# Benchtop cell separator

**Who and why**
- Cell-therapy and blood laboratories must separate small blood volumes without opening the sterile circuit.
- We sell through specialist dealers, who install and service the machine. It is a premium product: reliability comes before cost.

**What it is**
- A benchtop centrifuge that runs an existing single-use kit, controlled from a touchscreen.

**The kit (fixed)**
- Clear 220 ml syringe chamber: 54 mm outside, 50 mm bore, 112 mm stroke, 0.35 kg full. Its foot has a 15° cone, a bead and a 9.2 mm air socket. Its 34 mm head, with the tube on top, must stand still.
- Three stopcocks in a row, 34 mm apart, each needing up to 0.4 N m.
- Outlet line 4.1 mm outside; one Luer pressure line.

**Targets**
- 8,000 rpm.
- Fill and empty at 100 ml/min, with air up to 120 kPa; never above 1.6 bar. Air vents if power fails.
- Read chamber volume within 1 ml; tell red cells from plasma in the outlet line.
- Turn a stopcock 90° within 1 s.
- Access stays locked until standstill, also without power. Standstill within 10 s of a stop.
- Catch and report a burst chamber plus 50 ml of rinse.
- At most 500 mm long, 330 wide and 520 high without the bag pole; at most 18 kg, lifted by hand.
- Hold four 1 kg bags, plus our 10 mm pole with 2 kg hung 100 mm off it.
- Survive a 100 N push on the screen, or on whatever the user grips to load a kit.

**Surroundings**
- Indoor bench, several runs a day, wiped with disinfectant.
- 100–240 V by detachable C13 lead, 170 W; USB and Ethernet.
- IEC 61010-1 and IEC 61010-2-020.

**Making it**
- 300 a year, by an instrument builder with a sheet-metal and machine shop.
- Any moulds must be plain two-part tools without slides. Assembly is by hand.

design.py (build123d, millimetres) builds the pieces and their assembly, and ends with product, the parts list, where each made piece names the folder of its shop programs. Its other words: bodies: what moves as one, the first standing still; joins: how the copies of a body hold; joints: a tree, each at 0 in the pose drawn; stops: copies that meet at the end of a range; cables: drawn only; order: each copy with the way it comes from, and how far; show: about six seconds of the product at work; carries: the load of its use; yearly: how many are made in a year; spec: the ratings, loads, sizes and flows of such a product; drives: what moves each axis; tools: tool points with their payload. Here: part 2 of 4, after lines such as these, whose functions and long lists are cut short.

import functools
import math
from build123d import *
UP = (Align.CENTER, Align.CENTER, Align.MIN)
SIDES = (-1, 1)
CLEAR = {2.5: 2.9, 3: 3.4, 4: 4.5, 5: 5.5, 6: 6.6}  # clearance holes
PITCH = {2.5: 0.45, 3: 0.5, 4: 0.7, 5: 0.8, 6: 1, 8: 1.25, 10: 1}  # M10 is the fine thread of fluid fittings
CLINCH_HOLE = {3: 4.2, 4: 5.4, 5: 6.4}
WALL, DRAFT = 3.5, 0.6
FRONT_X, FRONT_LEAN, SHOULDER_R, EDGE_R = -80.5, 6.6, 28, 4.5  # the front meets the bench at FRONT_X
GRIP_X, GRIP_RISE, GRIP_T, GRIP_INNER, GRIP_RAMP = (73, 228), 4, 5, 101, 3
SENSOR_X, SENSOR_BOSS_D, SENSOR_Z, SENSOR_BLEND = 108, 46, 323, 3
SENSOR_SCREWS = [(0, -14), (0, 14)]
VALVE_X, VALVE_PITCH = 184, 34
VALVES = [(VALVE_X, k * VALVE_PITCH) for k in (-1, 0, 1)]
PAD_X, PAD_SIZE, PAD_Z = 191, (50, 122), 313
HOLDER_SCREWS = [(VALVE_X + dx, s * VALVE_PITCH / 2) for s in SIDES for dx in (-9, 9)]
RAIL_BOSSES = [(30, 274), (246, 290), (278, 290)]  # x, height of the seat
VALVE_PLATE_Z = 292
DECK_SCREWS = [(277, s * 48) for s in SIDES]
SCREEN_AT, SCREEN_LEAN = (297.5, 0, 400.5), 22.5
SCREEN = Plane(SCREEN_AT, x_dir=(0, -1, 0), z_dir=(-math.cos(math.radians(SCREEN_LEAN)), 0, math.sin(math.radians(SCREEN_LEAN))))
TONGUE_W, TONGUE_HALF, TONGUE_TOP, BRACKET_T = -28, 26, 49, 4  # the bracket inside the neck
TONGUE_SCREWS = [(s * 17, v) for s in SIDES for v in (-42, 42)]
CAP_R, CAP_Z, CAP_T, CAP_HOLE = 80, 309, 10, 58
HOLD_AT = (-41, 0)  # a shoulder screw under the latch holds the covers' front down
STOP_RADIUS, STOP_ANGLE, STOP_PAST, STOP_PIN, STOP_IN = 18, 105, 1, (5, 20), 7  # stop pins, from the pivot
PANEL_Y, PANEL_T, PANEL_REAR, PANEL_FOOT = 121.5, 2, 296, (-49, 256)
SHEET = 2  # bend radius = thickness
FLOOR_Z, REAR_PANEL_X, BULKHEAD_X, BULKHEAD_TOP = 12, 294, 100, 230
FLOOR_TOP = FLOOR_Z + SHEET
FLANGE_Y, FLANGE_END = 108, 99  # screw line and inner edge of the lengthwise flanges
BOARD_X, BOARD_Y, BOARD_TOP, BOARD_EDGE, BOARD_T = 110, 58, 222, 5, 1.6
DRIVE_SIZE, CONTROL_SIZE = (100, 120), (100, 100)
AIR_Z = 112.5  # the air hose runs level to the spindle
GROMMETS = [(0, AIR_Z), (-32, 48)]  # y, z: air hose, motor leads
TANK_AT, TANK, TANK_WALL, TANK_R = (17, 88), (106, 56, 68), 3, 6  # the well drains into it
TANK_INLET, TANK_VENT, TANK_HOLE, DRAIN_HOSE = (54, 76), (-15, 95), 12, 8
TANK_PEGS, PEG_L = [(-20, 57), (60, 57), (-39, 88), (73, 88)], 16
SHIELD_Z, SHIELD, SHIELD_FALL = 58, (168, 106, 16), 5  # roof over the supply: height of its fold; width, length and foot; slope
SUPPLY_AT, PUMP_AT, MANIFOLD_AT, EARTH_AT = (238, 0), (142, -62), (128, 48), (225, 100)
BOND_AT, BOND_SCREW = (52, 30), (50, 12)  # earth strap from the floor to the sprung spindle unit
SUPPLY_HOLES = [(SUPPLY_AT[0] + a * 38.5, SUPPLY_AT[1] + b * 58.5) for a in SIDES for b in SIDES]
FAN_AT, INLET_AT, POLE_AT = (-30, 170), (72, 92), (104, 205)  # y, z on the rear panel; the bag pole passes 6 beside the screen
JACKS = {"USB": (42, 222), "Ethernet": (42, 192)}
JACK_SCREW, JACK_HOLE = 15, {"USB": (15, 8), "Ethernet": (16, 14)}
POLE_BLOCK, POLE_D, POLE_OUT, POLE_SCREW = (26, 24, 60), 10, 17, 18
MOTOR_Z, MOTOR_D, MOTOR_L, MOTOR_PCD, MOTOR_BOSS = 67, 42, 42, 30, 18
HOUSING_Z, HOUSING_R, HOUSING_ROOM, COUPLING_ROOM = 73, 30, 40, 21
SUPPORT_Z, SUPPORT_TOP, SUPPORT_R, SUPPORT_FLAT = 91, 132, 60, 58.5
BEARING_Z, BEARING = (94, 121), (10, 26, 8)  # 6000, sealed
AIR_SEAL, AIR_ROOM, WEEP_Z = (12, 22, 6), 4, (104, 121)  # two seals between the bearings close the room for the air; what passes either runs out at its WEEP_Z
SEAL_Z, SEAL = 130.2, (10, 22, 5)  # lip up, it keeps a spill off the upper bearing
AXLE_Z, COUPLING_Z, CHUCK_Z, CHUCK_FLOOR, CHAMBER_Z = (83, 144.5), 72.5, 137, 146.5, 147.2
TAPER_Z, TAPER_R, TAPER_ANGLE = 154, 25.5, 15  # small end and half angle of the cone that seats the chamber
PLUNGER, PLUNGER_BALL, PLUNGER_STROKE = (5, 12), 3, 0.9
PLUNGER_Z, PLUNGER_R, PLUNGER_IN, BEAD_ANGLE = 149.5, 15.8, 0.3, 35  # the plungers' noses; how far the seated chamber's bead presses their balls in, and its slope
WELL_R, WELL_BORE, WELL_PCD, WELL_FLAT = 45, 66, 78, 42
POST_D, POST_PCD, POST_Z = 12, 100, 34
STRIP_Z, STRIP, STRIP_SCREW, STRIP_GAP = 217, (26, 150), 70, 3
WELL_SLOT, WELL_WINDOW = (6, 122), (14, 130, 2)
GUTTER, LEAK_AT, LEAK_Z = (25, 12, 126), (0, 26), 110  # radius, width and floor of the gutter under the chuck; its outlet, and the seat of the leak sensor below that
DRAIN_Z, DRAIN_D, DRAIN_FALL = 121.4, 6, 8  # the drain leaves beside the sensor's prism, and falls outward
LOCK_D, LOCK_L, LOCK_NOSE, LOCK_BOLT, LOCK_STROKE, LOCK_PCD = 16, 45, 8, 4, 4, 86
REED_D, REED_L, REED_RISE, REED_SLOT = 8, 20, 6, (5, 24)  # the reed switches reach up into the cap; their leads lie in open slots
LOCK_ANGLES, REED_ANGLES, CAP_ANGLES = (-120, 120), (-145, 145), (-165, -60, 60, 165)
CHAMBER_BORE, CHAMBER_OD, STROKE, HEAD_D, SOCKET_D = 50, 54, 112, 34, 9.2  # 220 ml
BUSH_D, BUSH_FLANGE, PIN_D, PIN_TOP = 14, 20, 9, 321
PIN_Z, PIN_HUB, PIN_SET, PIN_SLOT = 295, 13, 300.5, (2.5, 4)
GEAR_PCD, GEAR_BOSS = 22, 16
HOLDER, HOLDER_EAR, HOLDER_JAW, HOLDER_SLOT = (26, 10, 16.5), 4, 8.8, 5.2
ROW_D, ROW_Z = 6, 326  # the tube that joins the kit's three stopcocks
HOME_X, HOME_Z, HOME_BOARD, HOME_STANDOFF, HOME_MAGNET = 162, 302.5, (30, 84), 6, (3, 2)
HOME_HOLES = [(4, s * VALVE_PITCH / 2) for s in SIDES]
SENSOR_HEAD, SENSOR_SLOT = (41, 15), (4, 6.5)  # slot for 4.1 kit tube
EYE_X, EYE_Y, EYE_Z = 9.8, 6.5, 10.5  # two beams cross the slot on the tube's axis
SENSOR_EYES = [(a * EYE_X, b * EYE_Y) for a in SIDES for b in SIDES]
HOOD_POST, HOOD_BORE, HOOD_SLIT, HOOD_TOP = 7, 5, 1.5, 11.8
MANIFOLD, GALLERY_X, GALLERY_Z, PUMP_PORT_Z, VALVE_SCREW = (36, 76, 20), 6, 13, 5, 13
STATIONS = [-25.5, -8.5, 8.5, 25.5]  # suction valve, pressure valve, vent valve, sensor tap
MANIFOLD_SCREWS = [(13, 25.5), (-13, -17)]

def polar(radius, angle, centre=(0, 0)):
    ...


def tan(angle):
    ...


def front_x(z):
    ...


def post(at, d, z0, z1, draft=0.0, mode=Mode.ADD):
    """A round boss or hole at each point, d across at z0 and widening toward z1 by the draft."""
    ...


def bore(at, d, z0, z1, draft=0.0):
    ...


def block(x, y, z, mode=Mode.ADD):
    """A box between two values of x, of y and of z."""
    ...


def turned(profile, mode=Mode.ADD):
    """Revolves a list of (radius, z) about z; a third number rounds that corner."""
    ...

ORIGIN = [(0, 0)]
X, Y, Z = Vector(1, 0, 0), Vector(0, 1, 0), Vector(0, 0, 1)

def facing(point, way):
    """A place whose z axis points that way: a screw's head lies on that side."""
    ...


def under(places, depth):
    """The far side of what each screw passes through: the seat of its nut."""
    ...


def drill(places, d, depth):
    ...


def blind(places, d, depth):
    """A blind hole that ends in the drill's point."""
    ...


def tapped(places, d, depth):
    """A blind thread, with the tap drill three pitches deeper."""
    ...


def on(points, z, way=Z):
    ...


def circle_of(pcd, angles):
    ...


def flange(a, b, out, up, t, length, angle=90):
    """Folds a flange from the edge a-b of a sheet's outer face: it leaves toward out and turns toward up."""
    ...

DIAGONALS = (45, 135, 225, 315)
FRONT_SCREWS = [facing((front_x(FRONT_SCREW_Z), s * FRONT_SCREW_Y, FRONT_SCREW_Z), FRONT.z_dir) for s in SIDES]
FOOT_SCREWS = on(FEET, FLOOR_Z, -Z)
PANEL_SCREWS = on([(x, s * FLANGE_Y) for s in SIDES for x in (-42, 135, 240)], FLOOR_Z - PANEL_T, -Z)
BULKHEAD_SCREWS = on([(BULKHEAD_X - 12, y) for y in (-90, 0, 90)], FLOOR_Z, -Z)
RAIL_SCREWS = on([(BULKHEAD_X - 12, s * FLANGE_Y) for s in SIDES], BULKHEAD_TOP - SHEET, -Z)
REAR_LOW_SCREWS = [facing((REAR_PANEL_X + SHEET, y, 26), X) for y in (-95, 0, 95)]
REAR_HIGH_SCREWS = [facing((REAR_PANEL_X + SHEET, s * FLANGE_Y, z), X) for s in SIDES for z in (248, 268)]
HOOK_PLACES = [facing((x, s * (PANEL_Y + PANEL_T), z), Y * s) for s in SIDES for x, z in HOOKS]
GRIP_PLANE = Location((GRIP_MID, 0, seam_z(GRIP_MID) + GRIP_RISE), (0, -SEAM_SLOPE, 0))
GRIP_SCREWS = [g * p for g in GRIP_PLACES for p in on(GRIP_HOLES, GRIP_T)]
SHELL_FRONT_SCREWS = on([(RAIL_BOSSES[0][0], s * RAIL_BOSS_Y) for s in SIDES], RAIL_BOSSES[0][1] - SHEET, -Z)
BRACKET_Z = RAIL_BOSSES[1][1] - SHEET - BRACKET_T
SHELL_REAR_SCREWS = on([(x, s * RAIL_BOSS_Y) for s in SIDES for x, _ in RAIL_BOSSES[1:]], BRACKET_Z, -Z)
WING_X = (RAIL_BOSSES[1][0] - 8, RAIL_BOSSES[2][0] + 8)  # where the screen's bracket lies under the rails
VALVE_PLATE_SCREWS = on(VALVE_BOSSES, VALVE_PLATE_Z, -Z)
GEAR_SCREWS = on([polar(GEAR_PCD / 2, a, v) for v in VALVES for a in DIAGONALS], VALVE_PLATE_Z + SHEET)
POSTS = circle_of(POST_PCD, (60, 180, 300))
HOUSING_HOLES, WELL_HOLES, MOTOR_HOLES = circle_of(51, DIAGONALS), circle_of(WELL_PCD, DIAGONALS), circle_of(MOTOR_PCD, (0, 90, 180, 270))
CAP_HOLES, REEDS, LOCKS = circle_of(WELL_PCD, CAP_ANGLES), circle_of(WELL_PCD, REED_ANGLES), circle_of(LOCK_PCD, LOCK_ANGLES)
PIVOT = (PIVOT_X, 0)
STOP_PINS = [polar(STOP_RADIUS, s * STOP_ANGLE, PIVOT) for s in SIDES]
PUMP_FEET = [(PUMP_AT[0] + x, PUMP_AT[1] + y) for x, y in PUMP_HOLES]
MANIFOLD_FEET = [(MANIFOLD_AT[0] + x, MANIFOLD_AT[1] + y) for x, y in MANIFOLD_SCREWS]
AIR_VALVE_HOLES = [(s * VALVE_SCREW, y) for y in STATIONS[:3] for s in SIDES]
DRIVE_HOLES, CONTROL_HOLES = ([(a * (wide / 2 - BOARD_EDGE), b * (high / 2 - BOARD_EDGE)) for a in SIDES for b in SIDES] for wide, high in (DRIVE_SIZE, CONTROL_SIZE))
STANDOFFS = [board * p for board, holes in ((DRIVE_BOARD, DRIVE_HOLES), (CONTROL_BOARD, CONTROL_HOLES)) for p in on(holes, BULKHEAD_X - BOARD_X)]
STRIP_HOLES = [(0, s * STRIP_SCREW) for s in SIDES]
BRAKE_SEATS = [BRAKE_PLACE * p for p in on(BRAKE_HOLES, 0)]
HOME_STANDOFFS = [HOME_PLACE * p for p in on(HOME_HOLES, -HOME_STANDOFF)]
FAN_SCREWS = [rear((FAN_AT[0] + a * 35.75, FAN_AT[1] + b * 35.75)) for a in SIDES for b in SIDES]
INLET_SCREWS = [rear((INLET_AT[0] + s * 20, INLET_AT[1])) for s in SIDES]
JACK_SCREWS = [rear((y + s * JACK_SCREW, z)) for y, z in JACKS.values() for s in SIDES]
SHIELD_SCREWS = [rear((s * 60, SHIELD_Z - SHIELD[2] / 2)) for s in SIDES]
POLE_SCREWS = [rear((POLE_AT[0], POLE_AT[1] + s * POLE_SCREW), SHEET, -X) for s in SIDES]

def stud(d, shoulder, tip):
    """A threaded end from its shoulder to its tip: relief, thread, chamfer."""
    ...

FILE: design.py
# ======================================================================== deck fittings
SENSOR_PROFILE = [(0, 0), (SENSOR_HEAD[0] / 2, 0), (SENSOR_HEAD[0] / 2, SENSOR_HEAD[1], 11), (0, SENSOR_HEAD[1])]
SENSOR_NOTCH, SENSOR_EYE = (11, 2.5), (HOOD_POST + 0.2, HOOD_TOP + 0.1)
SENSOR_GROOVE = (18, 1.5, 0.8)  # radius, width and depth for the O-ring on the deck
SENSOR_RELIEF = (SENSOR_EYE[0], 1)  # room for the vestige of the shell's sprue, which is 5 across and up to 0.5 high
HOOD_EYES = [(0, s * EYE_Y) for s in SIDES]


def face_groove(radius, wide, deep, z):
    """A round groove from the height z upward."""
    turned([(radius + a * wide / 2, z + b * deep) for a, b in ((-1, 0), (1, 0), (1, 1), (-1, 1))], Mode.SUBTRACT)


@functools.cache
def make_line_sensor():
    """Clear plastic, closed on top. It is painted white over black but for the slot's walls, which are the windows."""
    high = SENSOR_HEAD[1]
    with BuildPart() as head:
        turned(SENSOR_PROFILE)
        block((-25, 25), (-SENSOR_SLOT[0] / 2, SENSOR_SLOT[0] / 2), (high - SENSOR_SLOT[1], high), Mode.SUBTRACT)
        block((-SENSOR_NOTCH[0] / 2, SENSOR_NOTCH[0] / 2), (-25, 25), (high - SENSOR_NOTCH[1], high), Mode.SUBTRACT)  # a finger in here presses the tube onto the slot's floor
        bore(SENSOR_EYES, SENSOR_EYE[0], 0, SENSOR_EYE[1])  # blind pockets for the hoods
        bore(ORIGIN, SENSOR_RELIEF[0], 0, SENSOR_RELIEF[1])
        face_groove(*SENSOR_GROOVE, 0)
        tapped(on(SENSOR_SCREWS, 0, -Z), 3, 8)
    return head.part


@functools.cache
def make_eye_hood():
    """Black sleeves round a lamp and its eye; their slits face each other through the tube."""
    with BuildPart() as hood:
        with BuildSketch(Plane.XY.offset(-WALL)):
            SlotCenterToCenter(2 * EYE_Y, HOOD_POST, rotation=90)
        extrude(amount=WALL - 0.1)
        post(HOOD_EYES, HOOD_POST, -0.1, HOOD_TOP)
        bore(HOOD_EYES, HOOD_BORE, -WALL, HOOD_TOP)
        block((-HOOD_SLIT / 2, HOOD_SLIT / 2), (-EYE_Y, EYE_Y), (EYE_Z - HOOD_SLIT / 2, HOOD_TOP), Mode.SUBTRACT)
    return hood.part


PORT_TOP = [(3.9, 11), (3.9, 10), (3.35, 10), (3.35, 4), (5.5, 4), (6.5, 3), (6.5, 0)]
PORT_BOTTOM = [(3.1, 0), (3.1, -2), (4, -2), (4, -11.1), (3.1, -12), (1.7, -12), (1.7, -18), (1.4, -19)]
PORT_LUER = [(2.15, 11), (1.91, 3)]  # female Luer, 6% taper (ISO 80369-7)


def luer_lugs():
    """The two lugs of a female Luer lock (ISO 80369-7), which the filter's collar screws onto."""
    with BuildSketch() as lugs:
        Rectangle(9, 2.7)
        Circle(PORT_TOP[0][0], mode=Mode.INTERSECT)
        Circle(PORT_TOP[2][0])
        fillet([v for v in lugs.vertices() if abs(v.Y) > 1 and abs(v.X) < 3.3], 0.6)
    return lugs.sketch


@functools.cache
def make_pressure_port():
    with BuildPart() as port:
        turned(PORT_TOP + PORT_BOTTOM + [(0.9, -19), (0.9, 1.5), (1.8, 1.85), (1.8, 3)] + PORT_LUER[::-1])
        with BuildSketch(Plane.XY.offset(PORT_TOP[1][1])) as waste:
            Circle(5)
            add(luer_lugs(), mode=Mode.SUBTRACT)
        extrude(waste.sketch, amount=2, mode=Mode.SUBTRACT)
    return port.part


PIN_GROOVE = (6.6, 311, 313)
MAGNET_SEAT, MAGNET_HOLE = facing((-PIN_HUB / 2, 0, HOME_Z), -X), (HOME_MAGNET[0] + 0.1, HOME_MAGNET[1] + 0.2)
PIN_PROFILE = [(0, PIN_TOP), (PIN_D / 2 - 0.6, PIN_TOP), (PIN_D / 2 - 0.03, PIN_TOP - 1), (PIN_D / 2 - 0.03, 305.5), (PIN_HUB / 2 - 0.4, 305.5), (PIN_HUB / 2, 305.1), (PIN_HUB / 2, PIN_Z), (0, PIN_Z)]


@functools.cache
def make_drive_pin():
    w, z = PIN_SLOT[0] / 2, (PIN_TOP - PIN_SLOT[1], PIN_TOP)
    with BuildPart() as pin:
        turned(PIN_PROFILE)
        turned([(PIN_GROOVE[0] / 2, PIN_GROOVE[1]), (5, PIN_GROOVE[1]), (5, PIN_GROOVE[2]), (PIN_GROOVE[0] / 2, PIN_GROOVE[2])], Mode.SUBTRACT)
        blind(on(ORIGIN, PIN_Z, -Z), 6, 14)
        block((-w, w), (-6, 6), z, Mode.SUBTRACT)  # a T takes the rib in the stopcock's plug one way only
        block((-6, 0), (-w, w), z, Mode.SUBTRACT)
        drill([facing((PIN_HUB / 2, 0, PIN_SET), X)], 3, PIN_HUB / 2)
        blind([MAGNET_SEAT], *MAGNET_HOLE)  # its magnet marks home
    return pin.part


BUSH_BORE, BUSH_L, BUSH_GROOVE = PIN_D + 0.1, 6.5, (13.4, -WALL - 1.15, -WALL - 0.05)  # the bore closes by 0.06 as it is pressed in; groove for a DIN 471 circlip
BUSH_PROFILE = [(BUSH_BORE / 2, 1 - BUSH_L), (BUSH_BORE / 2 + 0.5, -BUSH_L), (BUSH_D / 2 - 0.4, -BUSH_L), (BUSH_D / 2 + 0.04, 0.8 - BUSH_L), (BUSH_D / 2 + 0.04, 0), (BUSH_FLANGE / 2, 0), (BUSH_FLANGE / 2, 1),
                (BUSH_FLANGE / 2 - 0.5, 1.5), (BUSH_BORE / 2, 1.5)]


@functools.cache
def make_pin_bush():
    with BuildPart() as bush:
        turned(BUSH_PROFILE)
        neck, low, high = BUSH_GROOVE
        turned([(neck / 2, low), (8, low), (8, high), (neck / 2, high)], Mode.SUBTRACT)
    return bush.part


ROW_SEAT, HOLDER_LEAD = facing((0, HOLDER[1] / 2, ROW_Z - PAD_Z), Y), 0.9


@functools.cache
def make_stopcock_holder():
    """The row's tube snaps in between the jaws, which spring 0.4 each; about 12 N a holder puts it in or takes it out."""
    lip = HOLDER_SLOT / 2 + HOLDER_LEAD
    with BuildPart() as holder:
        with BuildSketch():
            SlotOverall(*HOLDER[:2])
        extrude(amount=HOLDER[2])
        for s in SIDES:
            block((s * HOLDER_JAW / 2, s * 15), (-6, 6), (HOLDER_EAR, HOLDER[2]), Mode.SUBTRACT)
        block((-HOLDER_SLOT / 2, HOLDER_SLOT / 2), (-6, 6), (HOLDER_EAR, HOLDER[2]), Mode.SUBTRACT)
        drill([ROW_SEAT], ROW_D, HOLDER[1])
        with BuildSketch(Plane.XZ.offset(-HOLDER[1] / 2)):  # lead-in
            Polygon((-lip, HOLDER[2]), (0, HOLDER[2] - lip), (lip, HOLDER[2]), align=None)
        extrude(amount=HOLDER[1], mode=Mode.SUBTRACT)
        bore([(x - VALVE_X, 0) for x, _ in HOLDER_SCREWS[:2]], 3.2, 0, HOLDER_EAR)
    return holder.part


# ======================================================================== spindle unit
LOW_SHOULDER = BEARING_Z[0] + BEARING[2]
AXLE_PROFILE = [(0, AXLE_Z[0]), (2.7, AXLE_Z[0]), (3, AXLE_Z[0] + 0.3), (3, 91.5), (4.3, 91.5), (5, 93.5), (5, LOW_SHOULDER), (AIR_SEAL[0] / 2, LOW_SHOULDER),
                (AIR_SEAL[0] / 2, BEARING_Z[1] - 1), (AIR_SEAL[0] / 2 - 0.3, BEARING_Z[1]), (5, BEARING_Z[1]), (5, CHUCK_Z - 1), (4.98, CHUCK_Z - 0.5), (4.98, AXLE_Z[1] - 1.2), (4.4, AXLE_Z[1]), (0, AXLE_Z[1])]
AXLE_BORE, AXLE_CROSS, AXLE_THREAD = 3, 2.5, 12
KEY_PIN, KEY_Z, KEY_FLOOR = (3, 6), 140, 3.5  # a dowel in the chuck's hub drives in an open keyway of the axle
KEYWAY = [(KEY_FLOOR, 0, z) for z in (KEY_Z - 0.5, AXLE_Z[1] + 2)]


@functools.cache
def make_axle():
    with BuildPart() as axle:
        turned(AXLE_PROFILE)
        blind(on(ORIGIN, AXLE_Z[1]), AXLE_BORE, AXLE_Z[1] - AIR_Z)
        tapped(on(ORIGIN, AXLE_Z[1]), 5, AXLE_THREAD)
        with BuildSketch(Plane.YZ.offset(KEY_FLOOR)):
            with Locations((0, (KEYWAY[0][2] + KEYWAY[1][2]) / 2)):
                SlotCenterToCenter(math.dist(*KEYWAY), KEY_PIN[0] + 0.1, rotation=90)
        extrude(amount=2, mode=Mode.SUBTRACT)
        drill([facing((7, 0, AIR_Z), X)], AXLE_CROSS, 14)
    return axle.part


LANTERN_PLAY = 0.4  # between the bearings' outer rings
LANTERN_R, LANTERN_WEB, LANTERN_Z = BEARING[1] / 2 - 0.03, 19, (LOW_SHOULDER + LANTERN_PLAY, BEARING_Z[1])
WEB_Z, LANTERN_RINGS = [AIR_Z + s * AIR_ROOM / 2 for s in SIDES], [AIR_Z + s * 4.8 for s in SIDES]
LANTERN_GROOVES = [(24.4, LANTERN_Z[0], WEEP_Z[0] + 1.5), (24.4, WEEP_Z[1] - 1.5, LANTERN_Z[1]), (23.5, AIR_Z - 1.5, AIR_Z + 1.5),
                   *[(24.4, z - 0.7, z + 0.7) for z in LANTERN_RINGS]]  # root, from, to: two weeps, air, two O-rings
LANTERN_SEATS = [[(AIR_SEAL[1] / 2 + 0.2, end), (AIR_SEAL[1] / 2, end - s * 0.5), (AIR_SEAL[1] / 2, web), (LANTERN_WEB / 2, web)] for s, end, web in zip(SIDES, LANTERN_Z, WEB_Z)]
LANTERN_HOLE, LANTERN_NOTCH = facing((BEARING[1] / 2, 0, AIR_Z), X), (3, 2)


@functools.cache
def make_lantern_ring():
    """It carries both air seals, and leads the air round and in between them, past neither bearing. It has end play, so that the spring preloads the bearings."""
    low, high = LANTERN_Z
    with BuildPart() as ring:
        turned([(LANTERN_R, high), (LANTERN_R, low), *LANTERN_SEATS[0], *LANTERN_SEATS[1][::-1]])
        for root, z0, z1 in LANTERN_GROOVES:
            face_groove(root / 2 + 1, 2, z1 - z0, z0)
        drill([LANTERN_HOLE], AXLE_CROSS, BEARING[1])
        for z in (low, high - LANTERN_NOTCH[1]):
            block((-14, 14), (-LANTERN_NOTCH[0] / 2, LANTERN_NOTCH[0] / 2), (z, z + LANTERN_NOTCH[1]), Mode.SUBTRACT)  # vents the room between a seal and its bearing
    return ring.part


def taper_r(z):
    return TAPER_R + (z - TAPER_Z) * tan(TAPER_ANGLE)


CHUCK_R, CHUCK_RIM, CHUCK_BASE, CHUCK_HUB, CHUCK_BORE, CHUCK_HOLE = CAP_HOLE / 2 - 1, 157.5, 143, 11, 16, 7.2
CHUCK_DRAINS, CHUCK_DRAIN_D = circle_of(28, DIAGONALS), 3  # a pin wrench in them holds the spindle while the nipple is turned
CHUCK_OUTSIDE = [(CHUCK_HUB - 0.5, CHUCK_Z), (CHUCK_HUB, CHUCK_Z + 0.5), (CHUCK_HUB, CHUCK_BASE, 1), (CHUCK_R - 0.5, CHUCK_BASE), (CHUCK_R, CHUCK_BASE + 0.5), (CHUCK_R, CHUCK_RIM)]
CHUCK_CUP = [(taper_r(CHUCK_RIM) + 0.4, CHUCK_RIM), (taper_r(CHUCK_RIM - 0.4), CHUCK_RIM - 0.4), (TAPER_R, TAPER_Z), (CHUCK_BORE + 1.2, TAPER_Z), (CHUCK_BORE, TAPER_Z - 1.2), (CHUCK_BORE, CHUCK_FLOOR), (CHUCK_HOLE / 2, CHUCK_FLOOR)]
CHUCK_SEAT = [(5.5, CHUCK_Z), (5, CHUCK_Z + 0.5), (5, AXLE_Z[1]), (CHUCK_HOLE / 2, AXLE_Z[1])]
KEY_HOLE = facing((CHUCK_HUB, 0, KEY_Z), X)
PLUNGER_HOLES = [facing((*polar(CHUCK_R, a), PLUNGER_Z), (*polar(1, a), 0)) for a in (0, 90, 180, 270)]


@functools.cache
def make_chuck():
    """Four ball plungers draw the chamber into its cone with 22 N, twice what the air lifts; the cone centres it without play, and drives it with 0.2 N m against that lift.
    The chuck slips onto the axle. With the nipple unscrewed, an empty chamber lifts it out through the cap for cleaning."""
    with BuildPart() as chuck:
        turned(CHUCK_OUTSIDE + CHUCK_CUP + CHUCK_SEAT[::-1])
        bore(CHUCK_DRAINS, CHUCK_DRAIN_D, CHUCK_Z, CHUCK_FLOOR)
        drill([KEY_HOLE], KEY_PIN[0] - 0.03, CHUCK_HUB - 3)
        drill(PLUNGER_HOLES, PLUNGER[0], CHUCK_R - CHUCK_BORE + 1)
    return chuck.part


NIPPLE_D, NIPPLE_H, NIPPLE_STUD, NIPPLE_BORE, NIPPLE_KEY = SOCKET_D - 0.4, 11, 12, 2, (3, 3.5)
NIPPLE_GROOVE, NIPPLE_STEP = (6.8, 6, 8), (CHUCK_HOLE - 0.2, 1.2)
NIPPLE_HEAD = [(2.6, NIPPLE_H), (NIPPLE_D / 2, NIPPLE_H - 2), (NIPPLE_D / 2, 0), (NIPPLE_STEP[0] / 2, 0), (NIPPLE_STEP[0] / 2, -NIPPLE_STEP[1])]


@functools.cache
def make_air_nipple():
    """A hollow screw, whose step presses an O-ring onto the axle's end. It holds the chuck on the axle, and leads the air into the chamber's socket from above any spill."""
    neck, low, high = NIPPLE_GROOVE
    with BuildPart() as nipple:
        turned([(0, NIPPLE_H), *NIPPLE_HEAD, *stud(5, -NIPPLE_STEP[1], -NIPPLE_STUD)])
        face_groove(neck / 2 + 1, 2, high - low, low)
        bore(ORIGIN, NIPPLE_BORE, -NIPPLE_STUD, NIPPLE_H)
        blind(on(ORIGIN, NIPPLE_H), NIPPLE_KEY[0], NIPPLE_KEY[1] + 1)
        socket_recess(NIPPLE_KEY[0], NIPPLE_H, NIPPLE_KEY[1])
    return nipple.part


SPIGOT_TOP = SUPPORT_TOP + 4
SUPPORT_BORE = [(BEARING[1] / 2 + 0.3, SUPPORT_Z), (BEARING[1] / 2, SUPPORT_Z + 0.8), (BEARING[1] / 2, BEARING_Z[1] + BEARING[2]),
                (SEAL[1] / 2 + 0.3, BEARING_Z[1] + BEARING[2]), (SEAL[1] / 2, BEARING_Z[1] + BEARING[2] + 0.8), (SEAL[1] / 2, SEAL_Z + SEAL[2]), (8, SEAL_Z + SEAL[2]), (8, SPIGOT_TOP)]
SUPPORT_OUTSIDE = [(WELL_BORE / 2 - 0.6, SPIGOT_TOP), (WELL_BORE / 2 - 0.1, SPIGOT_TOP - 0.5), (WELL_BORE / 2 - 0.1, SUPPORT_TOP), (SUPPORT_R - 0.5, SUPPORT_TOP), (SUPPORT_R, SUPPORT_TOP - 0.5), (SUPPORT_R, SUPPORT_Z)]
WELL_SCREW_SEAT, HOUSING_THREAD = SUPPORT_TOP - 15, 13
AIR_PORT, *WEEP_PORTS = (facing((SUPPORT_FLAT, 0, z), X) for z in (AIR_Z, *WEEP_Z))
DRAIN_WAY = Vector(0, *polar(1, -DRAIN_FALL))
DRAIN_L = (SUPPORT_FLAT - LEAK_AT[1]) / DRAIN_WAY.Y + 1  # to the elbow's shoulder, which stands off the plate
DRAIN_PORT, LEAK_PORT, LEAK_RECESS = facing(Vector(*LEAK_AT, DRAIN_Z) + DRAIN_WAY * DRAIN_L, DRAIN_WAY), facing((*LEAK_AT, LEAK_Z), -Z), 20


@functools.cache
def make_support_plate():
    with BuildPart() as plate:
        turned(SUPPORT_BORE + SUPPORT_OUTSIDE)
        block((SUPPORT_FLAT, 70), (-30, 30), (SUPPORT_Z, SUPPORT_TOP), Mode.SUBTRACT)
        block((-30, 30), (SUPPORT_FLAT, 70), (SUPPORT_Z, SUPPORT_TOP), Mode.SUBTRACT)
        tapped(on(POSTS, SUPPORT_Z, -Z), 6, 12)
        tapped(on(HOUSING_HOLES + [BOND_SCREW], SUPPORT_Z, -Z), 4, HOUSING_THREAD)
        bore(WELL_HOLES, CLEAR[5], SUPPORT_Z, SPIGOT_TOP)
        bore(WELL_HOLES, 10, SUPPORT_Z, WELL_SCREW_SEAT)
        drill([AIR_PORT, *WEEP_PORTS], 4.2, SUPPORT_FLAT - 11)  # to the lantern ring's grooves
        drill([AIR_PORT], 5, 7)
        face_groove(*GUTTER[:2], SPIGOT_TOP - GUTTER[2], GUTTER[2])  # a spill gathers here, below the shaft seal
        bore([LEAK_AT], LEAK_RECESS, SUPPORT_Z, LEAK_Z)
        bore([LEAK_AT], 10 - PITCH[10], LEAK_Z, GUTTER[2])  # it falls onto the leak sensor's prism, which a swab reaches from above
        drill([LEAK_PORT, DRAIN_PORT], 10, 10)
        blind([DRAIN_PORT], 10 - PITCH[10], 13)
        blind([DRAIN_PORT], DRAIN_D, DRAIN_L)  # its floor lies below the sensor's shoulder, so the prism runs dry again
    return plate.part


HOUSING_TOP = BEARING_Z[0] - 0.5
HOUSING_OUTSIDE = [(BEARING[1] / 2 - 0.3, HOUSING_TOP), (BEARING[1] / 2 - 0.02, HOUSING_TOP - 0.3), (BEARING[1] / 2 - 0.02, SUPPORT_Z), (HOUSING_R - 0.5, SUPPORT_Z), (HOUSING_R, SUPPORT_Z - 0.5), (HOUSING_R, HOUSING_Z)]
HOUSING_CAVITY = [(HOUSING_ROOM / 2 + 0.4, HOUSING_Z), (HOUSING_ROOM / 2, HOUSING_Z + 0.4), (HOUSING_ROOM / 2, HOUSING_Z + 7), (COUPLING_ROOM / 2, HOUSING_Z + 7), (COUPLING_ROOM / 2, HOUSING_TOP)]
KEY_WAY, KEY_WAY_D = facing((HOUSING_R, 6.5, COUPLING_Z + 15), X), 4  # in line with the coupling's upper clamp screw
LEAD_NOTCH = (8, 14)  # width and depth, for the leak sensor's lead


@functools.cache
def make_coupling_housing():
    with BuildPart() as housing:
        turned(HOUSING_OUTSIDE + HOUSING_CAVITY)
        bore(HOUSING_HOLES, CLEAR[4], HOUSING_Z, SUPPORT_Z)
        drill([KEY_WAY], KEY_WAY_D, HOUSING_R - 5)
        extrude(notches([LEAK_AT], [90], LEAD_NOTCH[0]).moved(Location((0, 0, SUPPORT_Z))), amount=LEAD_NOTCH[1], dir=-Z, mode=Mode.SUBTRACT)
    return housing.part


MOTOR_SCREW_SEAT = MOTOR_Z + 3
MOTOR_PLATE_OUTSIDE = [(HOUSING_ROOM / 2 - 0.3, HOUSING_Z + 1), (HOUSING_ROOM / 2 - 0.02, HOUSING_Z + 0.7), (HOUSING_ROOM / 2 - 0.02, HOUSING_Z), (HOUSING_R, HOUSING_Z), (HOUSING_R, MOTOR_Z)]
MOTOR_PLATE_BORE = [(COUPLING_ROOM / 2, HOUSING_Z + 1), (COUPLING_ROOM / 2, MOTOR_SCREW_SEAT), (MOTOR_BOSS / 2, MOTOR_SCREW_SEAT), (MOTOR_BOSS / 2, MOTOR_Z)]


@functools.cache
def make_motor_plate():
    with BuildPart() as plate:
        turned(MOTOR_PLATE_OUTSIDE + MOTOR_PLATE_BORE[::-1])
        bore(HOUSING_HOLES, CLEAR[4], MOTOR_Z, HOUSING_Z)
        bore(MOTOR_HOLES, CLEAR[3], MOTOR_Z, HOUSING_Z)
        bore(MOTOR_HOLES, 6, MOTOR_SCREW_SEAT, HOUSING_Z + 1)
    return plate.part


LOCK_NOTCH = (LOCK_D + 0.5, LOCK_L + 12)


def notches(at, angles, wide):
    """Slots from these points straight out through the well's wall."""
    with BuildSketch() as slots:
        for point, angle in zip(at, angles):
            with Locations(polar(5, angle, point)):
                SlotCenterToCenter(10, wide, rotation=angle)
    return slots.sketch


WELL_GROOVE, STOP_HOLE = (34.6, 1.5, 0.8), STOP_PIN[0] - 0.03  # radius, width and depth for the O-ring that keeps a spill in the well
WELL_FACES = [Plane((0, s * WELL_FLAT, STRIP_Z), x_dir=X * -s, z_dir=Y * s) for s in SIDES]
WELL_FLAT_L = STRIP[1] + 4


@functools.cache
def make_well_tube():
    with BuildPart() as well:
        post(ORIGIN, 2 * WELL_R, SUPPORT_TOP, CAP_Z)
        bore(ORIGIN, WELL_BORE, SUPPORT_TOP, CAP_Z)
        tapped(on(WELL_HOLES, SUPPORT_TOP, -Z), 5, 12)
        tapped(on(CAP_HOLES + [PIVOT, HOLD_AT], CAP_Z), 4, 12)
        bore(REEDS, REED_D, CAP_Z - REED_L + REED_RISE, CAP_Z)
        for at, angles, (wide, deep) in ((LOCKS, LOCK_ANGLES, LOCK_NOTCH), (REEDS, REED_ANGLES, REED_SLOT)):  # open, so that leads and plugs are laid in from outside
            extrude(notches(at, angles, wide).moved(Location((0, 0, CAP_Z))), amount=deep, dir=-Z, mode=Mode.SUBTRACT)
        drill(on(STOP_PINS, CAP_Z), STOP_HOLE, STOP_IN + 0.5)
        blind(on(STOP_PINS, CAP_Z), STOP_PIN[0] - 0.25, STOP_IN + 1.2)
        face_groove(*WELL_GROOVE, SUPPORT_TOP)
        for face in WELL_FACES:  # seats of the two optical strips
            with Locations(face):
                Box(40, WELL_FLAT_L, 5, align=UP, mode=Mode.SUBTRACT)
            with BuildSketch(face):
                RectangleRounded(*WELL_WINDOW[:2], 4)
            extrude(amount=-WELL_WINDOW[2], mode=Mode.SUBTRACT)
            with BuildSketch(face):
                SlotOverall(WELL_SLOT[1], WELL_SLOT[0], rotation=90)
            extrude(amount=-12, mode=Mode.SUBTRACT)
            tapped([face.location * p for p in on(STRIP_HOLES, 0)], 3, 6)
    return well.part


@functools.cache
def make_well_window():
    with BuildPart() as window:
        with BuildSketch():
            RectangleRounded(WELL_WINDOW[0] - 0.4, WELL_WINDOW[1] - 0.4, 4)
        extrude(amount=-WELL_WINDOW[2])
    return window.part


POST_L = SUPPORT_Z - POST_Z
POST_BODY = [(0, 0), (POST_D / 2 - 0.4, 0), (POST_D / 2, 0.4), (POST_D / 2, POST_L)]
POST_TOMMY = facing((POST_D / 2, 0, POST_L - 20), X)


@functools.cache
def make_post():
    with BuildPart() as leg:
        turned(POST_BODY + stud(6, POST_L, POST_L + 10))
        tapped(on(ORIGIN, 0, -Z), 6, 20)
        drill([POST_TOMMY], 4, POST_D)
    return leg.part


# ======================================================================== catch tank, air manifold and pole socket
TANK_TOP = FLOOR_TOP + TANK[2]


@functools.cache
def tank_body(inset):
    with BuildPart() as body:
        with Locations((*TANK_AT, FLOOR_TOP + TANK[2] / 2)):
            Box(*[side - 2 * inset for side in TANK])
        fillet(body.edges(), TANK_R - inset)
    return body.part


@functools.cache
def make_catch_tank():
    with BuildPart() as tank:
        add(tank_body(0))
        add(tank_body(TANK_WALL), mode=Mode.SUBTRACT)
        bore([TANK_INLET, TANK_VENT], TANK_HOLE, TANK_TOP - TANK_WALL, TANK_TOP)
    return tank.part


GALLERY_PORTS = [facing((a * GALLERY_X, b * MANIFOLD[1] / 2, GALLERY_Z), Y * b) for a in SIDES for b in SIDES]  # chamber side first, then open air
PUMP_PORTS = [facing((MANIFOLD[0] / 2, y, PUMP_PORT_Z), X) for y in STATIONS[:2]]
SENSOR_TAP = (-GALLERY_X, STATIONS[3])
VALVE_PORTS, COMMON_PORTS = [(s * GALLERY_X, y) for y in STATIONS[:3] for s in SIDES], [(0, y) for y in STATIONS[:2]]


@functools.cache
def make_manifold():
    top = MANIFOLD[2]
    with BuildPart() as manifold:
        Box(*MANIFOLD, align=UP)
        drill(GALLERY_PORTS, 4.2, MANIFOLD[1] / 2 + 1)
        blind(PUMP_PORTS, 4.2, MANIFOLD[0] / 2 + 2)
        bore([SENSOR_TAP], 4.2, GALLERY_Z, top)
        drill(GALLERY_PORTS + PUMP_PORTS + on([SENSOR_TAP], top), 5, 6)
        bore(VALVE_PORTS, 2, GALLERY_Z, top)
        bore(COMMON_PORTS, 2, PUMP_PORT_Z, top)
        tapped(on(AIR_VALVE_HOLES, top), 3, 7)
        tapped(on(MANIFOLD_SCREWS, 0, -Z), 4, 8)
    return manifold.part


POLE_DEPTH = 48


@functools.cache
def make_pole_socket():
    """Takes the bag pole. Its back lies on z = 0; the pole stands along y."""
    with BuildPart() as socket:
        Box(POLE_BLOCK[1], POLE_BLOCK[2], POLE_BLOCK[0], align=UP)
        blind([facing((0, POLE_BLOCK[2] / 2, POLE_OUT), Y)], POLE_D + 0.2, POLE_DEPTH)
        tapped(on([(0, s * POLE_SCREW) for s in SIDES], 0, -Z), 4, 7.5)
    return socket.part

# ======================================================================== chassis
@functools.cache
def make_floor_pan():
    z, side, back = FLOOR_Z, PANEL_Y - 2 * SHEET, REAR_PANEL_X - 2 * SHEET
    nose = front_x(z + 2 * SHEET) + (WALL + 2 * SHEET) / math.cos(math.radians(FRONT_LEAN))
    with BuildPart() as pan:
        with BuildSketch(Plane.XY.offset(z)):
            Polygon((nose, -side), (back, -side), (back, side), (nose, side), align=None)
            with Locations((12, -78)):  # air inlets, across from the catch tank
                with GridLocations(8, 0, 16, 1):
                    SlotOverall(36, 4, rotation=90, mode=Mode.SUBTRACT)
        extrude(amount=SHEET)
        flange((nose, -100, z), (nose, 100, z), -X, Z, SHEET, 20, 90 + FRONT_LEAN)
        flange((back, -106, z), (back, 106, z), X, Z, SHEET, 18)
        for s in SIDES:
            flange((PANEL_FOOT[0] + 4, s * side, z), (PANEL_FOOT[1] - 4, s * side, z), Y * s, Z, SHEET, 14)
        drill(FOOT_SCREWS, CLINCH_HOLE[4], SHEET)
        drill(PANEL_SCREWS + REAR_LOW_SCREWS, CLINCH_HOLE[4], 2 * SHEET + 0.1)
        drill(FRONT_SCREWS, CLINCH_HOLE[4], WALL + SHEET + 0.1)
        drill(BULKHEAD_SCREWS + on(MANIFOLD_FEET, z, -Z), CLEAR[4], SHEET)
        bore(POSTS, CLEAR[6], z, FLOOR_TOP)
        bore(SUPPLY_HOLES + PUMP_FEET, CLEAR[3], z, FLOOR_TOP)
        bore([EARTH_AT, BOND_AT], 4, z, FLOOR_TOP)
        bore(TANK_PEGS, CLINCH_HOLE[3], z, FLOOR_TOP)
    return pan.part


@functools.cache
def make_bulkhead():
    x, half, low, high = BULKHEAD_X + SHEET, 116, FLOOR_TOP + 2 * SHEET, BULKHEAD_TOP - 2 * SHEET
    with BuildPart() as wall:
        with BuildSketch(Plane.YZ.offset(BULKHEAD_X)):
            with Locations((0, (low + high) / 2)):
                Rectangle(2 * half, high - low)
            with Locations(*GROMMETS):
                Circle(8, mode=Mode.SUBTRACT)
            with Locations((-68, 82), (68, 82)):  # the cooling air passes here
                with GridLocations(14, 0, 5, 1):
                    SlotOverall(44, 8, rotation=90, mode=Mode.SUBTRACT)
        extrude(amount=SHEET)
        flange((x, -half, low), (x, half, low), -Z, -X, SHEET, 20)
        flange((x, -half, high), (x, half, high), Z, -X, SHEET, 20)
        for s in SIDES:
            flange((x, s * half, low + 18), (x, s * half, high - 6), Y * s, -X, SHEET, 12)
        drill(BULKHEAD_SCREWS, CLINCH_HOLE[4], 2 * SHEET)
        drill(RAIL_SCREWS, CLEAR[4], SHEET)
        drill(under(STANDOFFS, 0) + BRAKE_SEATS, CLINCH_HOLE[3], SHEET)
    return wall.part


@functools.cache
def make_right_rail():
    y, fold, reach = -PANEL_Y, 2 * SHEET, PANEL_Y - 2 * SHEET - FLANGE_END
    low, back = BULKHEAD_TOP + fold, REAR_PANEL_X - fold
    front_x0, front_z, rear_z = RAIL_BOSSES[0][0], RAIL_BOSSES[0][1] - fold, RAIL_BOSSES[1][1] - fold
    slope = [(GRIP_PLANE * Location((x, y, -fold))).position for x in (-70, 70)]
    with BuildPart() as rail:
        with BuildSketch(Plane.XZ.offset(PANEL_Y)):
            Polygon((5, low), (back, low), (back, rear_z), (WING_X[0] - 4, rear_z), *[(p.X, p.Z) for p in slope[::-1]], (front_x0 + 20, front_z), (5, front_z), align=None)
        extrude(amount=-SHEET)
        flange((front_x0 - 15, y, front_z), (front_x0 + 15, y, front_z), Z, Y, SHEET, reach)
        flange(*slope, Z, Y, SHEET, reach)
        flange((WING_X[0], y, rear_z), (WING_X[1], y, rear_z), Z, Y, SHEET, reach)
        flange((BULKHEAD_X - 26, y, low), (BULKHEAD_X + 2, y, low), -Z, Y, SHEET, reach)
        flange((back, y, low + 4), (back, y, rear_z - 8), X, Y, SHEET, reach)
        drill(HOOK_PLACES[:2], CLINCH_HOLE[5], PANEL_T + SHEET)
        drill(GRIP_SCREWS[:2], CLINCH_HOLE[4], GRIP_T + SHEET + 0.1)
        drill(RAIL_SCREWS[:1] + REAR_HIGH_SCREWS[:2], CLINCH_HOLE[4], 2 * SHEET)
        drill(SHELL_FRONT_SCREWS[:1] + SHELL_REAR_SCREWS[:2], CLEAR[4], BRACKET_T + SHEET)
    return rail.part


@functools.cache
def make_left_rail():
    with BuildPart() as rail:
        add(mirror(make_right_rail(), Plane.XZ, mode=Mode.PRIVATE))
    return rail.part


@functools.cache
def make_rear_panel():
    x, half = REAR_PANEL_X + SHEET, PANEL_Y - 0.3
    fold = half - 2 * SHEET
    with BuildPart() as panel:
        with BuildSketch(Plane.YZ.offset(REAR_PANEL_X)):
            edge = [(fold, FLOOR_Z), (fold, BULKHEAD_TOP), (half, BULKHEAD_TOP + 4), (half, 289)]
            Polygon(*edge, *[(-y, z) for y, z in edge[::-1]], align=None)
            with Locations(FAN_AT):  # grille
                for k in range(-5, 6):
                    with Locations((0, 6.5 * k)):
                        SlotOverall(round(2 * math.sqrt(38 ** 2 - (6.5 * k) ** 2)) - 2, 4, mode=Mode.SUBTRACT)
            with Locations(INLET_AT):  # IEC 60320 C14 inlet
                RectangleRounded(27.5, 47.5, 1, mode=Mode.SUBTRACT)
            for name, at in JACKS.items():
                with Locations(at):
                    RectangleRounded(*JACK_HOLE[name], 1, mode=Mode.SUBTRACT)
        extrude(amount=SHEET)
        for s in SIDES:
            flange((x, s * fold, FLOOR_Z + 24), (x, s * fold, BULKHEAD_TOP - 4), Y * s, -X, SHEET, 12)
        drill(REAR_LOW_SCREWS + REAR_HIGH_SCREWS + FAN_SCREWS + POLE_SCREWS + SHIELD_SCREWS, CLEAR[4], SHEET)
        drill(JACK_SCREWS, CLEAR[3], SHEET)
        drill(INLET_SCREWS, CLINCH_HOLE[3], SHEET)
    return panel.part


@functools.cache
def make_drip_shield():
    """A roof over the supply's vents and terminals; it sheds forward onto the floor."""
    wide, long, foot = SHIELD
    with BuildPart() as shield:
        block((REAR_PANEL_X - SHEET, REAR_PANEL_X), (-wide / 2, wide / 2), (SHIELD_Z - foot, SHIELD_Z))
        flange((REAR_PANEL_X, -wide / 2, SHIELD_Z), (REAR_PANEL_X, wide / 2, SHIELD_Z), Z, -X, SHEET, long, 90 + SHIELD_FALL)
        drill(SHIELD_SCREWS, CLINCH_HOLE[4], 2 * SHEET)
    return shield.part


@functools.cache
def make_valve_plate():
    with BuildPart() as plate:
        with BuildSketch(Plane.XY.offset(VALVE_PLATE_Z)):
            with Locations((VALVE_X, 0)):
                RectangleRounded(48, 156, 5)
        extrude(amount=SHEET)
        bore(VALVES, GEAR_BOSS + 0.2, VALVE_PLATE_Z, VALVE_PLATE_Z + SHEET)
        drill(GEAR_SCREWS, 3.2, SHEET)
        drill(VALVE_PLATE_SCREWS, CLEAR[4], SHEET)
        drill(under(HOME_STANDOFFS, 0), CLINCH_HOLE[3], SHEET)
    return plate.part


TONGUE_HOLES = [SCREEN.location * p for p in on(TONGUE_SCREWS, TONGUE_W + BRACKET_T)]


@functools.cache
def make_screen_bracket():
    """A cross member between the rails, with a tongue that rises through the neck. 100 N on the screen's top edge bends it with 120 MPa."""
    z, fold = BRACKET_Z, 90 - SCREEN_LEAN
    v = (z - SCREEN.from_local_coords((0, 0, TONGUE_W)).Z) / SCREEN.y_dir.Z
    set_back = 2 * BRACKET_T * tan(fold / 2)
    x = SCREEN.from_local_coords((0, v, TONGUE_W)).X - set_back
    with BuildPart() as bracket:
        with BuildSketch(Plane.XY.offset(z)):
            edge = [(x, TONGUE_HALF), (x, TONGUE_HALF + 6), (WING_X[1], TONGUE_HALF + 12), (WING_X[1], 115), (WING_X[0], 115), (WING_X[0], 98), (250, 84)]
            Polygon(*[(a, -b) for a, b in edge[:0:-1]], *edge[1:], align=None)
        extrude(amount=BRACKET_T)
        flange((x, -TONGUE_HALF, z), (x, TONGUE_HALF, z), X, Z, BRACKET_T, TONGUE_TOP - v - set_back, fold)
        drill(SHELL_REAR_SCREWS, CLEAR[4], BRACKET_T)
        bore(DECK_SCREWS, 3, z, z + BRACKET_T)
        drill([p * Location((0, 0, 0.1)) for p in TONGUE_HOLES], CLEAR[3], BRACKET_T + 0.2)
    return bracket.part


# ======================================================================== bare boards
def bare_board(size, holes):
    with BuildPart() as board:
        with BuildSketch():
            Rectangle(*size) if len(size) == 2 else Circle(size[0] / 2)
        extrude(amount=BOARD_T)
        bore(holes, 3.2, 0, BOARD_T)
    return board.part


SENSOR_BOARD = (36,)
SENSOR_BOARD_PLACE = Location((SENSOR_X, 0, SENSOR_Z - WALL - BOARD_T))


def make_drive_board():
    return bare_board(DRIVE_SIZE, DRIVE_HOLES)


def make_control_board():
    return bare_board(CONTROL_SIZE, CONTROL_HOLES)


def make_emitter_strip():
    return bare_board(STRIP, STRIP_HOLES)


def make_receiver_strip():
    return bare_board(STRIP, STRIP_HOLES)


def make_line_sensor_board():
    return bare_board(SENSOR_BOARD, SENSOR_SCREWS)


def make_home_board():
    return bare_board(HOME_BOARD, HOME_HOLES)


# ======================================================================== catalogue units
FAN_S = 80  # side of the square frame
FAN_T = 25  # depth of the frame
FAN_P = 71.5  # pitch of the four screw holes
FAN_HOLE = 4.3  # screw hole
FAN_FL = 4  # thickness of each of the two flanges
FAN_BORE = 76.4  # air duct's inner diameter
FAN_HUB = 35  # rotor hub's diameter
FAN_BLADES = 7  # blades
FAN_ARMS = 4  # struts that hold the motor
FAN_ARM = 3  # depth of the struts
FAN_WIRE = 1.4  # lead's outer diameter


@functools.cache
def make_fan_frame():
    with BuildPart() as frame:
        with BuildSketch(Plane.XY, Plane.XY.offset(FAN_T - FAN_FL)):
            RectangleRounded(FAN_S, FAN_S, (FAN_S - FAN_P) * 0.42)
        extrude(amount=FAN_FL)
        with Locations((0, 0, FAN_T / 2)):
            Cylinder(FAN_S / 2 - 0.2, FAN_T)
            Cylinder(FAN_BORE / 2, FAN_T, mode=Mode.SUBTRACT)
        with Locations((0, 0, FAN_ARM / 2)):
            Cylinder(FAN_HUB / 2, FAN_ARM)  # motor's base, with the circuit board inside
        reach = (FAN_BORE + 1 - FAN_HUB) / 2 + 1
        for k in range(FAN_ARMS):
            with Locations(Location((0, 0, 0), (0, 0, 360 / FAN_ARMS * k - 90)) * Location((FAN_HUB / 2 - 1 + reach / 2, 0, FAN_ARM / 2))):
                Box(reach, 2 * FAN_WIRE + 1.4, FAN_ARM)
        with Locations(*[(x, y, FAN_T / 2) for x in (-FAN_P / 2, FAN_P / 2) for y in (-FAN_P / 2, FAN_P / 2)]):
            Cylinder(FAN_HOLE / 2, FAN_T, mode=Mode.SUBTRACT)
        with Locations((0, -FAN_HUB / 2 + 1 - FAN_S / 2, FAN_WIRE / 2)):
            Box(2 * FAN_WIRE + 0.1, FAN_S, FAN_WIRE + 0.1, mode=Mode.SUBTRACT)  # the leads' channel, out through the flange
    return frame.part


@functools.cache
def make_fan_rotor():
    low, high = FAN_ARM + 0.4, FAN_T - 0.5
    tall, tip = high - low - 0.8, FAN_BORE / 2 - 0.012 * FAN_S - 0.1
    with BuildPart() as blade:
        for r, lean in ((FAN_HUB / 2 - 0.6, 48), (tip + 2, 28)):
            c, s = math.cos(math.radians(lean)), math.sin(math.radians(lean))
            half = tall / s / 2 * 0.94
            with BuildSketch(Plane((r, 0, (low + high) / 2), (0, c, s), (1, 0, 0))):
                with BuildLine():
                    ThreePointArc((-half, 0), (0, half * 0.14 + 0.5 + FAN_S / 150), (half, 0))
                    ThreePointArc((half, 0), (0, half * 0.14), (-half, 0))
                make_face()
        loft()
        with Locations((0, 0, (low + high) / 2)):
            Cylinder(tip, high - low, mode=Mode.INTERSECT)
    with BuildPart() as rotor:
        with Locations((0, 0, (low + high) / 2)):
            Cylinder(FAN_HUB / 2, high - low)
        fillet(rotor.edges().group_by(Axis.Z)[-1], FAN_HUB * 0.04)
        for k in range(FAN_BLADES):
            add(blade.part.rotate(Axis.Z, 360 / FAN_BLADES * k))
    return rotor.part


PSU_L = 159  # length
PSU_W = 97  # width
PSU_H = 30  # height
PSU_HOLES = [[-58.5, -38.5], [-58.5, 38.5], [58.5, -38.5], [58.5, 38.5]]  # threaded holes in the base, x and y
PSU_THREAD = 3  # their thread
PSU_SCREW_IN = 2  # how deep a screw may enter the base
PSU_ENDS = 7  # screw terminals
PSU_PITCH = 9.5  # terminals, centre to centre
PSU_STEP = 17  # length of the terminals' end
PSU_VENTS = [16, 10]  # ventilation holes along and across
PSU_VENT_X = -8.5  # middle of the ventilation holes


@functools.cache
def make_supply():
    edge = PSU_L / 2 - PSU_STEP  # the cover ends here, the terminals begin
    side = -PSU_W / 2 + 3 + PSU_ENDS * PSU_PITCH / 2  # middle of the terminals
    low = Align.CENTER, Align.CENTER, Align.MIN
    with BuildPart() as supply:
        with Locations((-PSU_STEP / 2, 0, 0)):
            Box(PSU_L - PSU_STEP, PSU_W, PSU_H, align=low)
        Box(PSU_L, PSU_W, 1.5, align=low)
        with Locations((edge + PSU_STEP / 2 - 1, side, 0)):
            Box(PSU_STEP - 2, PSU_ENDS * PSU_PITCH + 1.5, PSU_H - 13, align=low)
        with Locations(*[(edge + PSU_STEP / 2 - 1, side + (k - PSU_ENDS / 2) * PSU_PITCH, 0) for k in range(PSU_ENDS + 1)]):
            Box(PSU_STEP - 2, 1.5, PSU_H - 5, align=low)
        with Locations(*[(edge + PSU_STEP / 2, side + (k + 0.5 - PSU_ENDS / 2) * PSU_PITCH, PSU_H - 13) for k in range(PSU_ENDS)]):
            Cylinder(PSU_PITCH * 0.35, 2.5, align=low)  # terminal screws
        with Locations(*[(edge + PSU_STEP / 2, side + (k + 0.5 - PSU_ENDS / 2) * PSU_PITCH, PSU_H - 10.5) for k in range(PSU_ENDS)]):
            Box(PSU_PITCH * 0.6, 1, 1.6, mode=Mode.SUBTRACT)
        with Locations(Location((edge, PSU_W / 2 - 5, PSU_H / 2), (0, 90, 0))):
            Cylinder(2.5, 4, align=low)  # trims the output voltage
        with Locations((PSU_VENT_X, 0, PSU_H)):
            with GridLocations(8, 8, *PSU_VENTS):
                Cylinder(2.5, 2, mode=Mode.SUBTRACT)
        with Locations(*[(x, y, 0) for x, y in PSU_HOLES]):
            Cylinder(PSU_THREAD / 2, PSU_SCREW_IN, align=low, mode=Mode.SUBTRACT)
    return supply.part


@functools.cache
def make_terminal_cover():
    edge = PSU_L / 2 - PSU_STEP
    with BuildPart() as cover:
        with Locations((edge + 0.3, -PSU_W / 2 + 3 + PSU_ENDS * PSU_PITCH / 2, PSU_H - 0.5)):
            Box(PSU_STEP - 0.3, PSU_ENDS * PSU_PITCH + 1.5, 1.2, align=(Align.MIN, Align.CENTER, Align.MAX))
        with Locations((PSU_L / 2, -PSU_W / 2 + 3 + PSU_ENDS * PSU_PITCH / 2, PSU_H - 0.5)):
            Box(1.2, PSU_ENDS * PSU_PITCH + 1.5, 7, align=(Align.MAX, Align.CENTER, Align.MAX))
    return cover.part


IEC_W = 50  # overall width
IEC_H = 51.5  # overall height
IEC_CORE = 31  # width of the flange without its screw lugs
IEC_T = 3  # flange thickness
IEC_CUT_W = 27.5  # cut-out width
IEC_CUT_H = 47.5  # cut-out height
IEC_CUT_R = 2  # largest corner radius of the cut-out
IEC_SCREWS = [-20, 20]  # screws from the middle, along x
IEC_SCREW = 3.4  # screw hole, countersunk for M3
IEC_INLET_Y = -13.5  # middle of the inlet from the middle of the cut-out
IEC_FUSE_Y = [0.3]  # middle of the fuse drawer
IEC_SWITCH_Y = 14  # middle of the switch
IEC_TILT = 9  # the rocker's tilt to either side
IEC_BEHIND = 24  # depth of the body behind the panel's outside
IEC_TAB = 4.8  # tab width, 0.8 thick
IEC_TAB_L = 8  # tab length


@functools.cache
def make_mains_inlet():
    floor = IEC_T - 16.5  # the pins stand on it
    with BuildPart() as inlet:
        with BuildSketch():
            RectangleRounded(IEC_CORE, IEC_H, 2)
            for x in IEC_SCREWS:
                with Locations((x, 0)):
                    Circle(IEC_W / 2 - abs(x))
            make_hull()
        extrude(amount=IEC_T)
        with BuildSketch():
            RectangleRounded(IEC_CUT_W - 0.4, IEC_CUT_H - 0.4, IEC_CUT_R + 0.3)
        extrude(amount=-IEC_BEHIND)
        with BuildSketch(Plane.XY.offset(IEC_T)):
            with Locations((0, IEC_INLET_Y)):
                Polygon((-12.3, -8.3), (12.3, -8.3), (12.3, 3.3), (7.3, 8.3), (-7.3, 8.3), (-12.3, 3.3), align=None)
        extrude(amount=-16.5, mode=Mode.SUBTRACT)
        with Locations((-7, IEC_INLET_Y - 2, floor - 0.5), (7, IEC_INLET_Y - 2, floor - 0.5), (0, IEC_INLET_Y + 2, floor - 0.5)):
            Box(2, 4, 15.5, align=(Align.CENTER, Align.CENTER, Align.MIN))
        with Locations((-7, IEC_INLET_Y - 2, -IEC_BEHIND), (7, IEC_INLET_Y - 2, -IEC_BEHIND), (0, IEC_INLET_Y + 2, -IEC_BEHIND), *[(x, IEC_SWITCH_Y + y, -IEC_BEHIND) for x in (-4, 4) for y in (-3.5, 3.5)]):
            Box(0.8, IEC_TAB, 2 * IEC_TAB_L)
        with Locations((0, IEC_SWITCH_Y, IEC_T)):
            Box(19.2, 13, 18, mode=Mode.SUBTRACT)  # the rocker's well
        for x in IEC_SCREWS:
            with Locations((x, 0, IEC_T)):
                CounterSinkHole(IEC_SCREW / 2, 3.2)
        for y in IEC_FUSE_Y:
            with BuildSketch(Plane.XY.offset(IEC_T)):
                with Locations((0, y)):
                    Rectangle(24, 8)
                    Rectangle(23, 7, mode=Mode.SUBTRACT)
                with Locations((0, y - 3)):
                    Rectangle(7, 2)  # notch to pull the drawer out
            extrude(amount=-1.5, mode=Mode.SUBTRACT)
    return inlet.part


@functools.cache
def make_mains_rocker():
    with BuildPart() as rocker:
        with BuildSketch(Plane.XZ):
            Polygon((-8.8, 3.2), (0, 1.8), (8.8, 3.2), (8.2, -3), (-8.2, -3), align=None)
        extrude(amount=6.3, both=True)
    return rocker.part.moved(Location((0, IEC_SWITCH_Y, IEC_T - 1), (0, -IEC_TILT, 0)))


BUFFER_D = 20  # diameter
BUFFER_H = 20  # height over the plates, without studs
BUFFER_THREAD = 6  # thread, major diameter
BUFFER_PLATE = 2  # thickness of the plates
BUFFER_LOW_STUD = [18]  # stud below the lower plate
BUFFER_TOP_NUT = [6]  # depth of the tapped hole in the upper plate


def buffer_plate(studs, nuts):
    low = (Align.CENTER, Align.CENTER, Align.MIN)
    with BuildPart() as plate:
        Cylinder(BUFFER_D / 2 - 0.3, BUFFER_PLATE, align=low)
        for length in studs:
            with Locations((0, 0, -length)):
                Cylinder(BUFFER_THREAD / 2, length + 0.1, align=low)
            chamfer(plate.faces().sort_by(Axis.Z)[0].edges(), 0.12 * BUFFER_THREAD)
        for depth in nuts:  # a closed bush, riveted in the plate and buried in the rubber
            Cylinder(0.78 * BUFFER_THREAD, depth + 1, align=low)
            Cylinder(BUFFER_THREAD / 2, depth, align=low, mode=Mode.SUBTRACT)
    return plate.part


@functools.cache
def make_buffer_lower_plate():
    return buffer_plate(BUFFER_LOW_STUD, [])


@functools.cache
def make_buffer_rubber_body():
    with BuildPart() as rubber:
        with Locations((0, 0, BUFFER_H / 2)):
            Cylinder(BUFFER_D / 2, BUFFER_H - 2 * BUFFER_PLATE)
        for depth in BUFFER_TOP_NUT:
            with Locations((0, 0, BUFFER_H)):
                Cylinder(0.78 * BUFFER_THREAD + 0.02, 2 * depth + 2.04, mode=Mode.SUBTRACT)
    return rubber.part


@functools.cache
def make_buffer_upper_plate():
    with BuildPart() as plate:
        with Locations(Location((0, 0, BUFFER_H), (180, 0, 0))):
            add(buffer_plate([], BUFFER_TOP_NUT))
    return plate.part


FOOT_D = 20  # diameter at the product
FOOT_D2 = 17  # diameter at the floor
FOOT_H = 12  # height
FOOT_HOLE = 4.3  # hole for the screw
FOOT_SINK = 9  # recess for the screw's head
FOOT_SEAT = 3.4  # from the product to the face under the screw's head
FOOT_WASHER = 10.6  # washer's outside diameter


@functools.cache
def make_foot():
    with BuildPart() as foot:
        with Locations((0, 0, -FOOT_H / 2)):
            Cone(FOOT_D2 / 2, FOOT_D / 2, FOOT_H)
        fillet(foot.edges().group_by(Axis.Z)[0], 0.08 * FOOT_H + 0.3)
        with Locations((0, 0, -FOOT_H / 2)):
            Cylinder(FOOT_HOLE / 2, FOOT_H, mode=Mode.SUBTRACT)
        with Locations((0, 0, -(FOOT_H + FOOT_SEAT) / 2)):
            Cylinder(FOOT_SINK / 2, FOOT_H - FOOT_SEAT, mode=Mode.SUBTRACT)
        with Locations((0, 0, 0.5 - FOOT_SEAT)):
            Cylinder(FOOT_WASHER / 2, 1, mode=Mode.SUBTRACT)  # the washer, moulded in
    return foot.part


@functools.cache
def make_foot_washer():
    with BuildPart() as washer:
        with Locations((0, 0, 0.5 - FOOT_SEAT)):
            Cylinder(FOOT_WASHER / 2, 1)
            Cylinder(FOOT_HOLE / 2, 1, mode=Mode.SUBTRACT)
    return washer.part


RUBBER_GROMMET_HOLE = 12  # hole in the panel
RUBBER_GROMMET_T = 3  # panel thickness
RUBBER_GROMMET_BORE = 8  # bore, for the cable
RUBBER_GROMMET_OD = 16  # flange diameter
RUBBER_GROMMET_F = 2  # flange thickness, each side
RUBBER_GROMMET_H = 7  # height over all
RUBBER_GROMMET_SKIN = 0  # skin that closes the bore at the outer face, 0 if open


def make_rubber_grommet_grommet():
    with BuildPart() as grommet:
        with Locations((0, 0, RUBBER_GROMMET_F / 2), (0, 0, -RUBBER_GROMMET_T - RUBBER_GROMMET_F / 2)):
            Cylinder(RUBBER_GROMMET_OD / 2, RUBBER_GROMMET_F)
        fillet(grommet.edges(), 0.4 * RUBBER_GROMMET_F)
        with Locations((0, 0, -RUBBER_GROMMET_T / 2)):
            Cylinder(RUBBER_GROMMET_HOLE / 2, RUBBER_GROMMET_T)  # the groove that the panel sits in
        with Locations((0, 0, RUBBER_GROMMET_F - RUBBER_GROMMET_SKIN)):
            Cylinder(RUBBER_GROMMET_BORE / 2, RUBBER_GROMMET_H - RUBBER_GROMMET_SKIN, align=(Align.CENTER, Align.CENTER, Align.MAX), mode=Mode.SUBTRACT)
        rims = grommet.edges().filter_by(GeomType.CIRCLE).filter_by(lambda e: abs(e.radius - RUBBER_GROMMET_BORE / 2) < 0.01).sort_by(Axis.Z)
        fillet(rims[:1] if RUBBER_GROMMET_SKIN else rims, 0.2 * RUBBER_GROMMET_F)
    return grommet.part
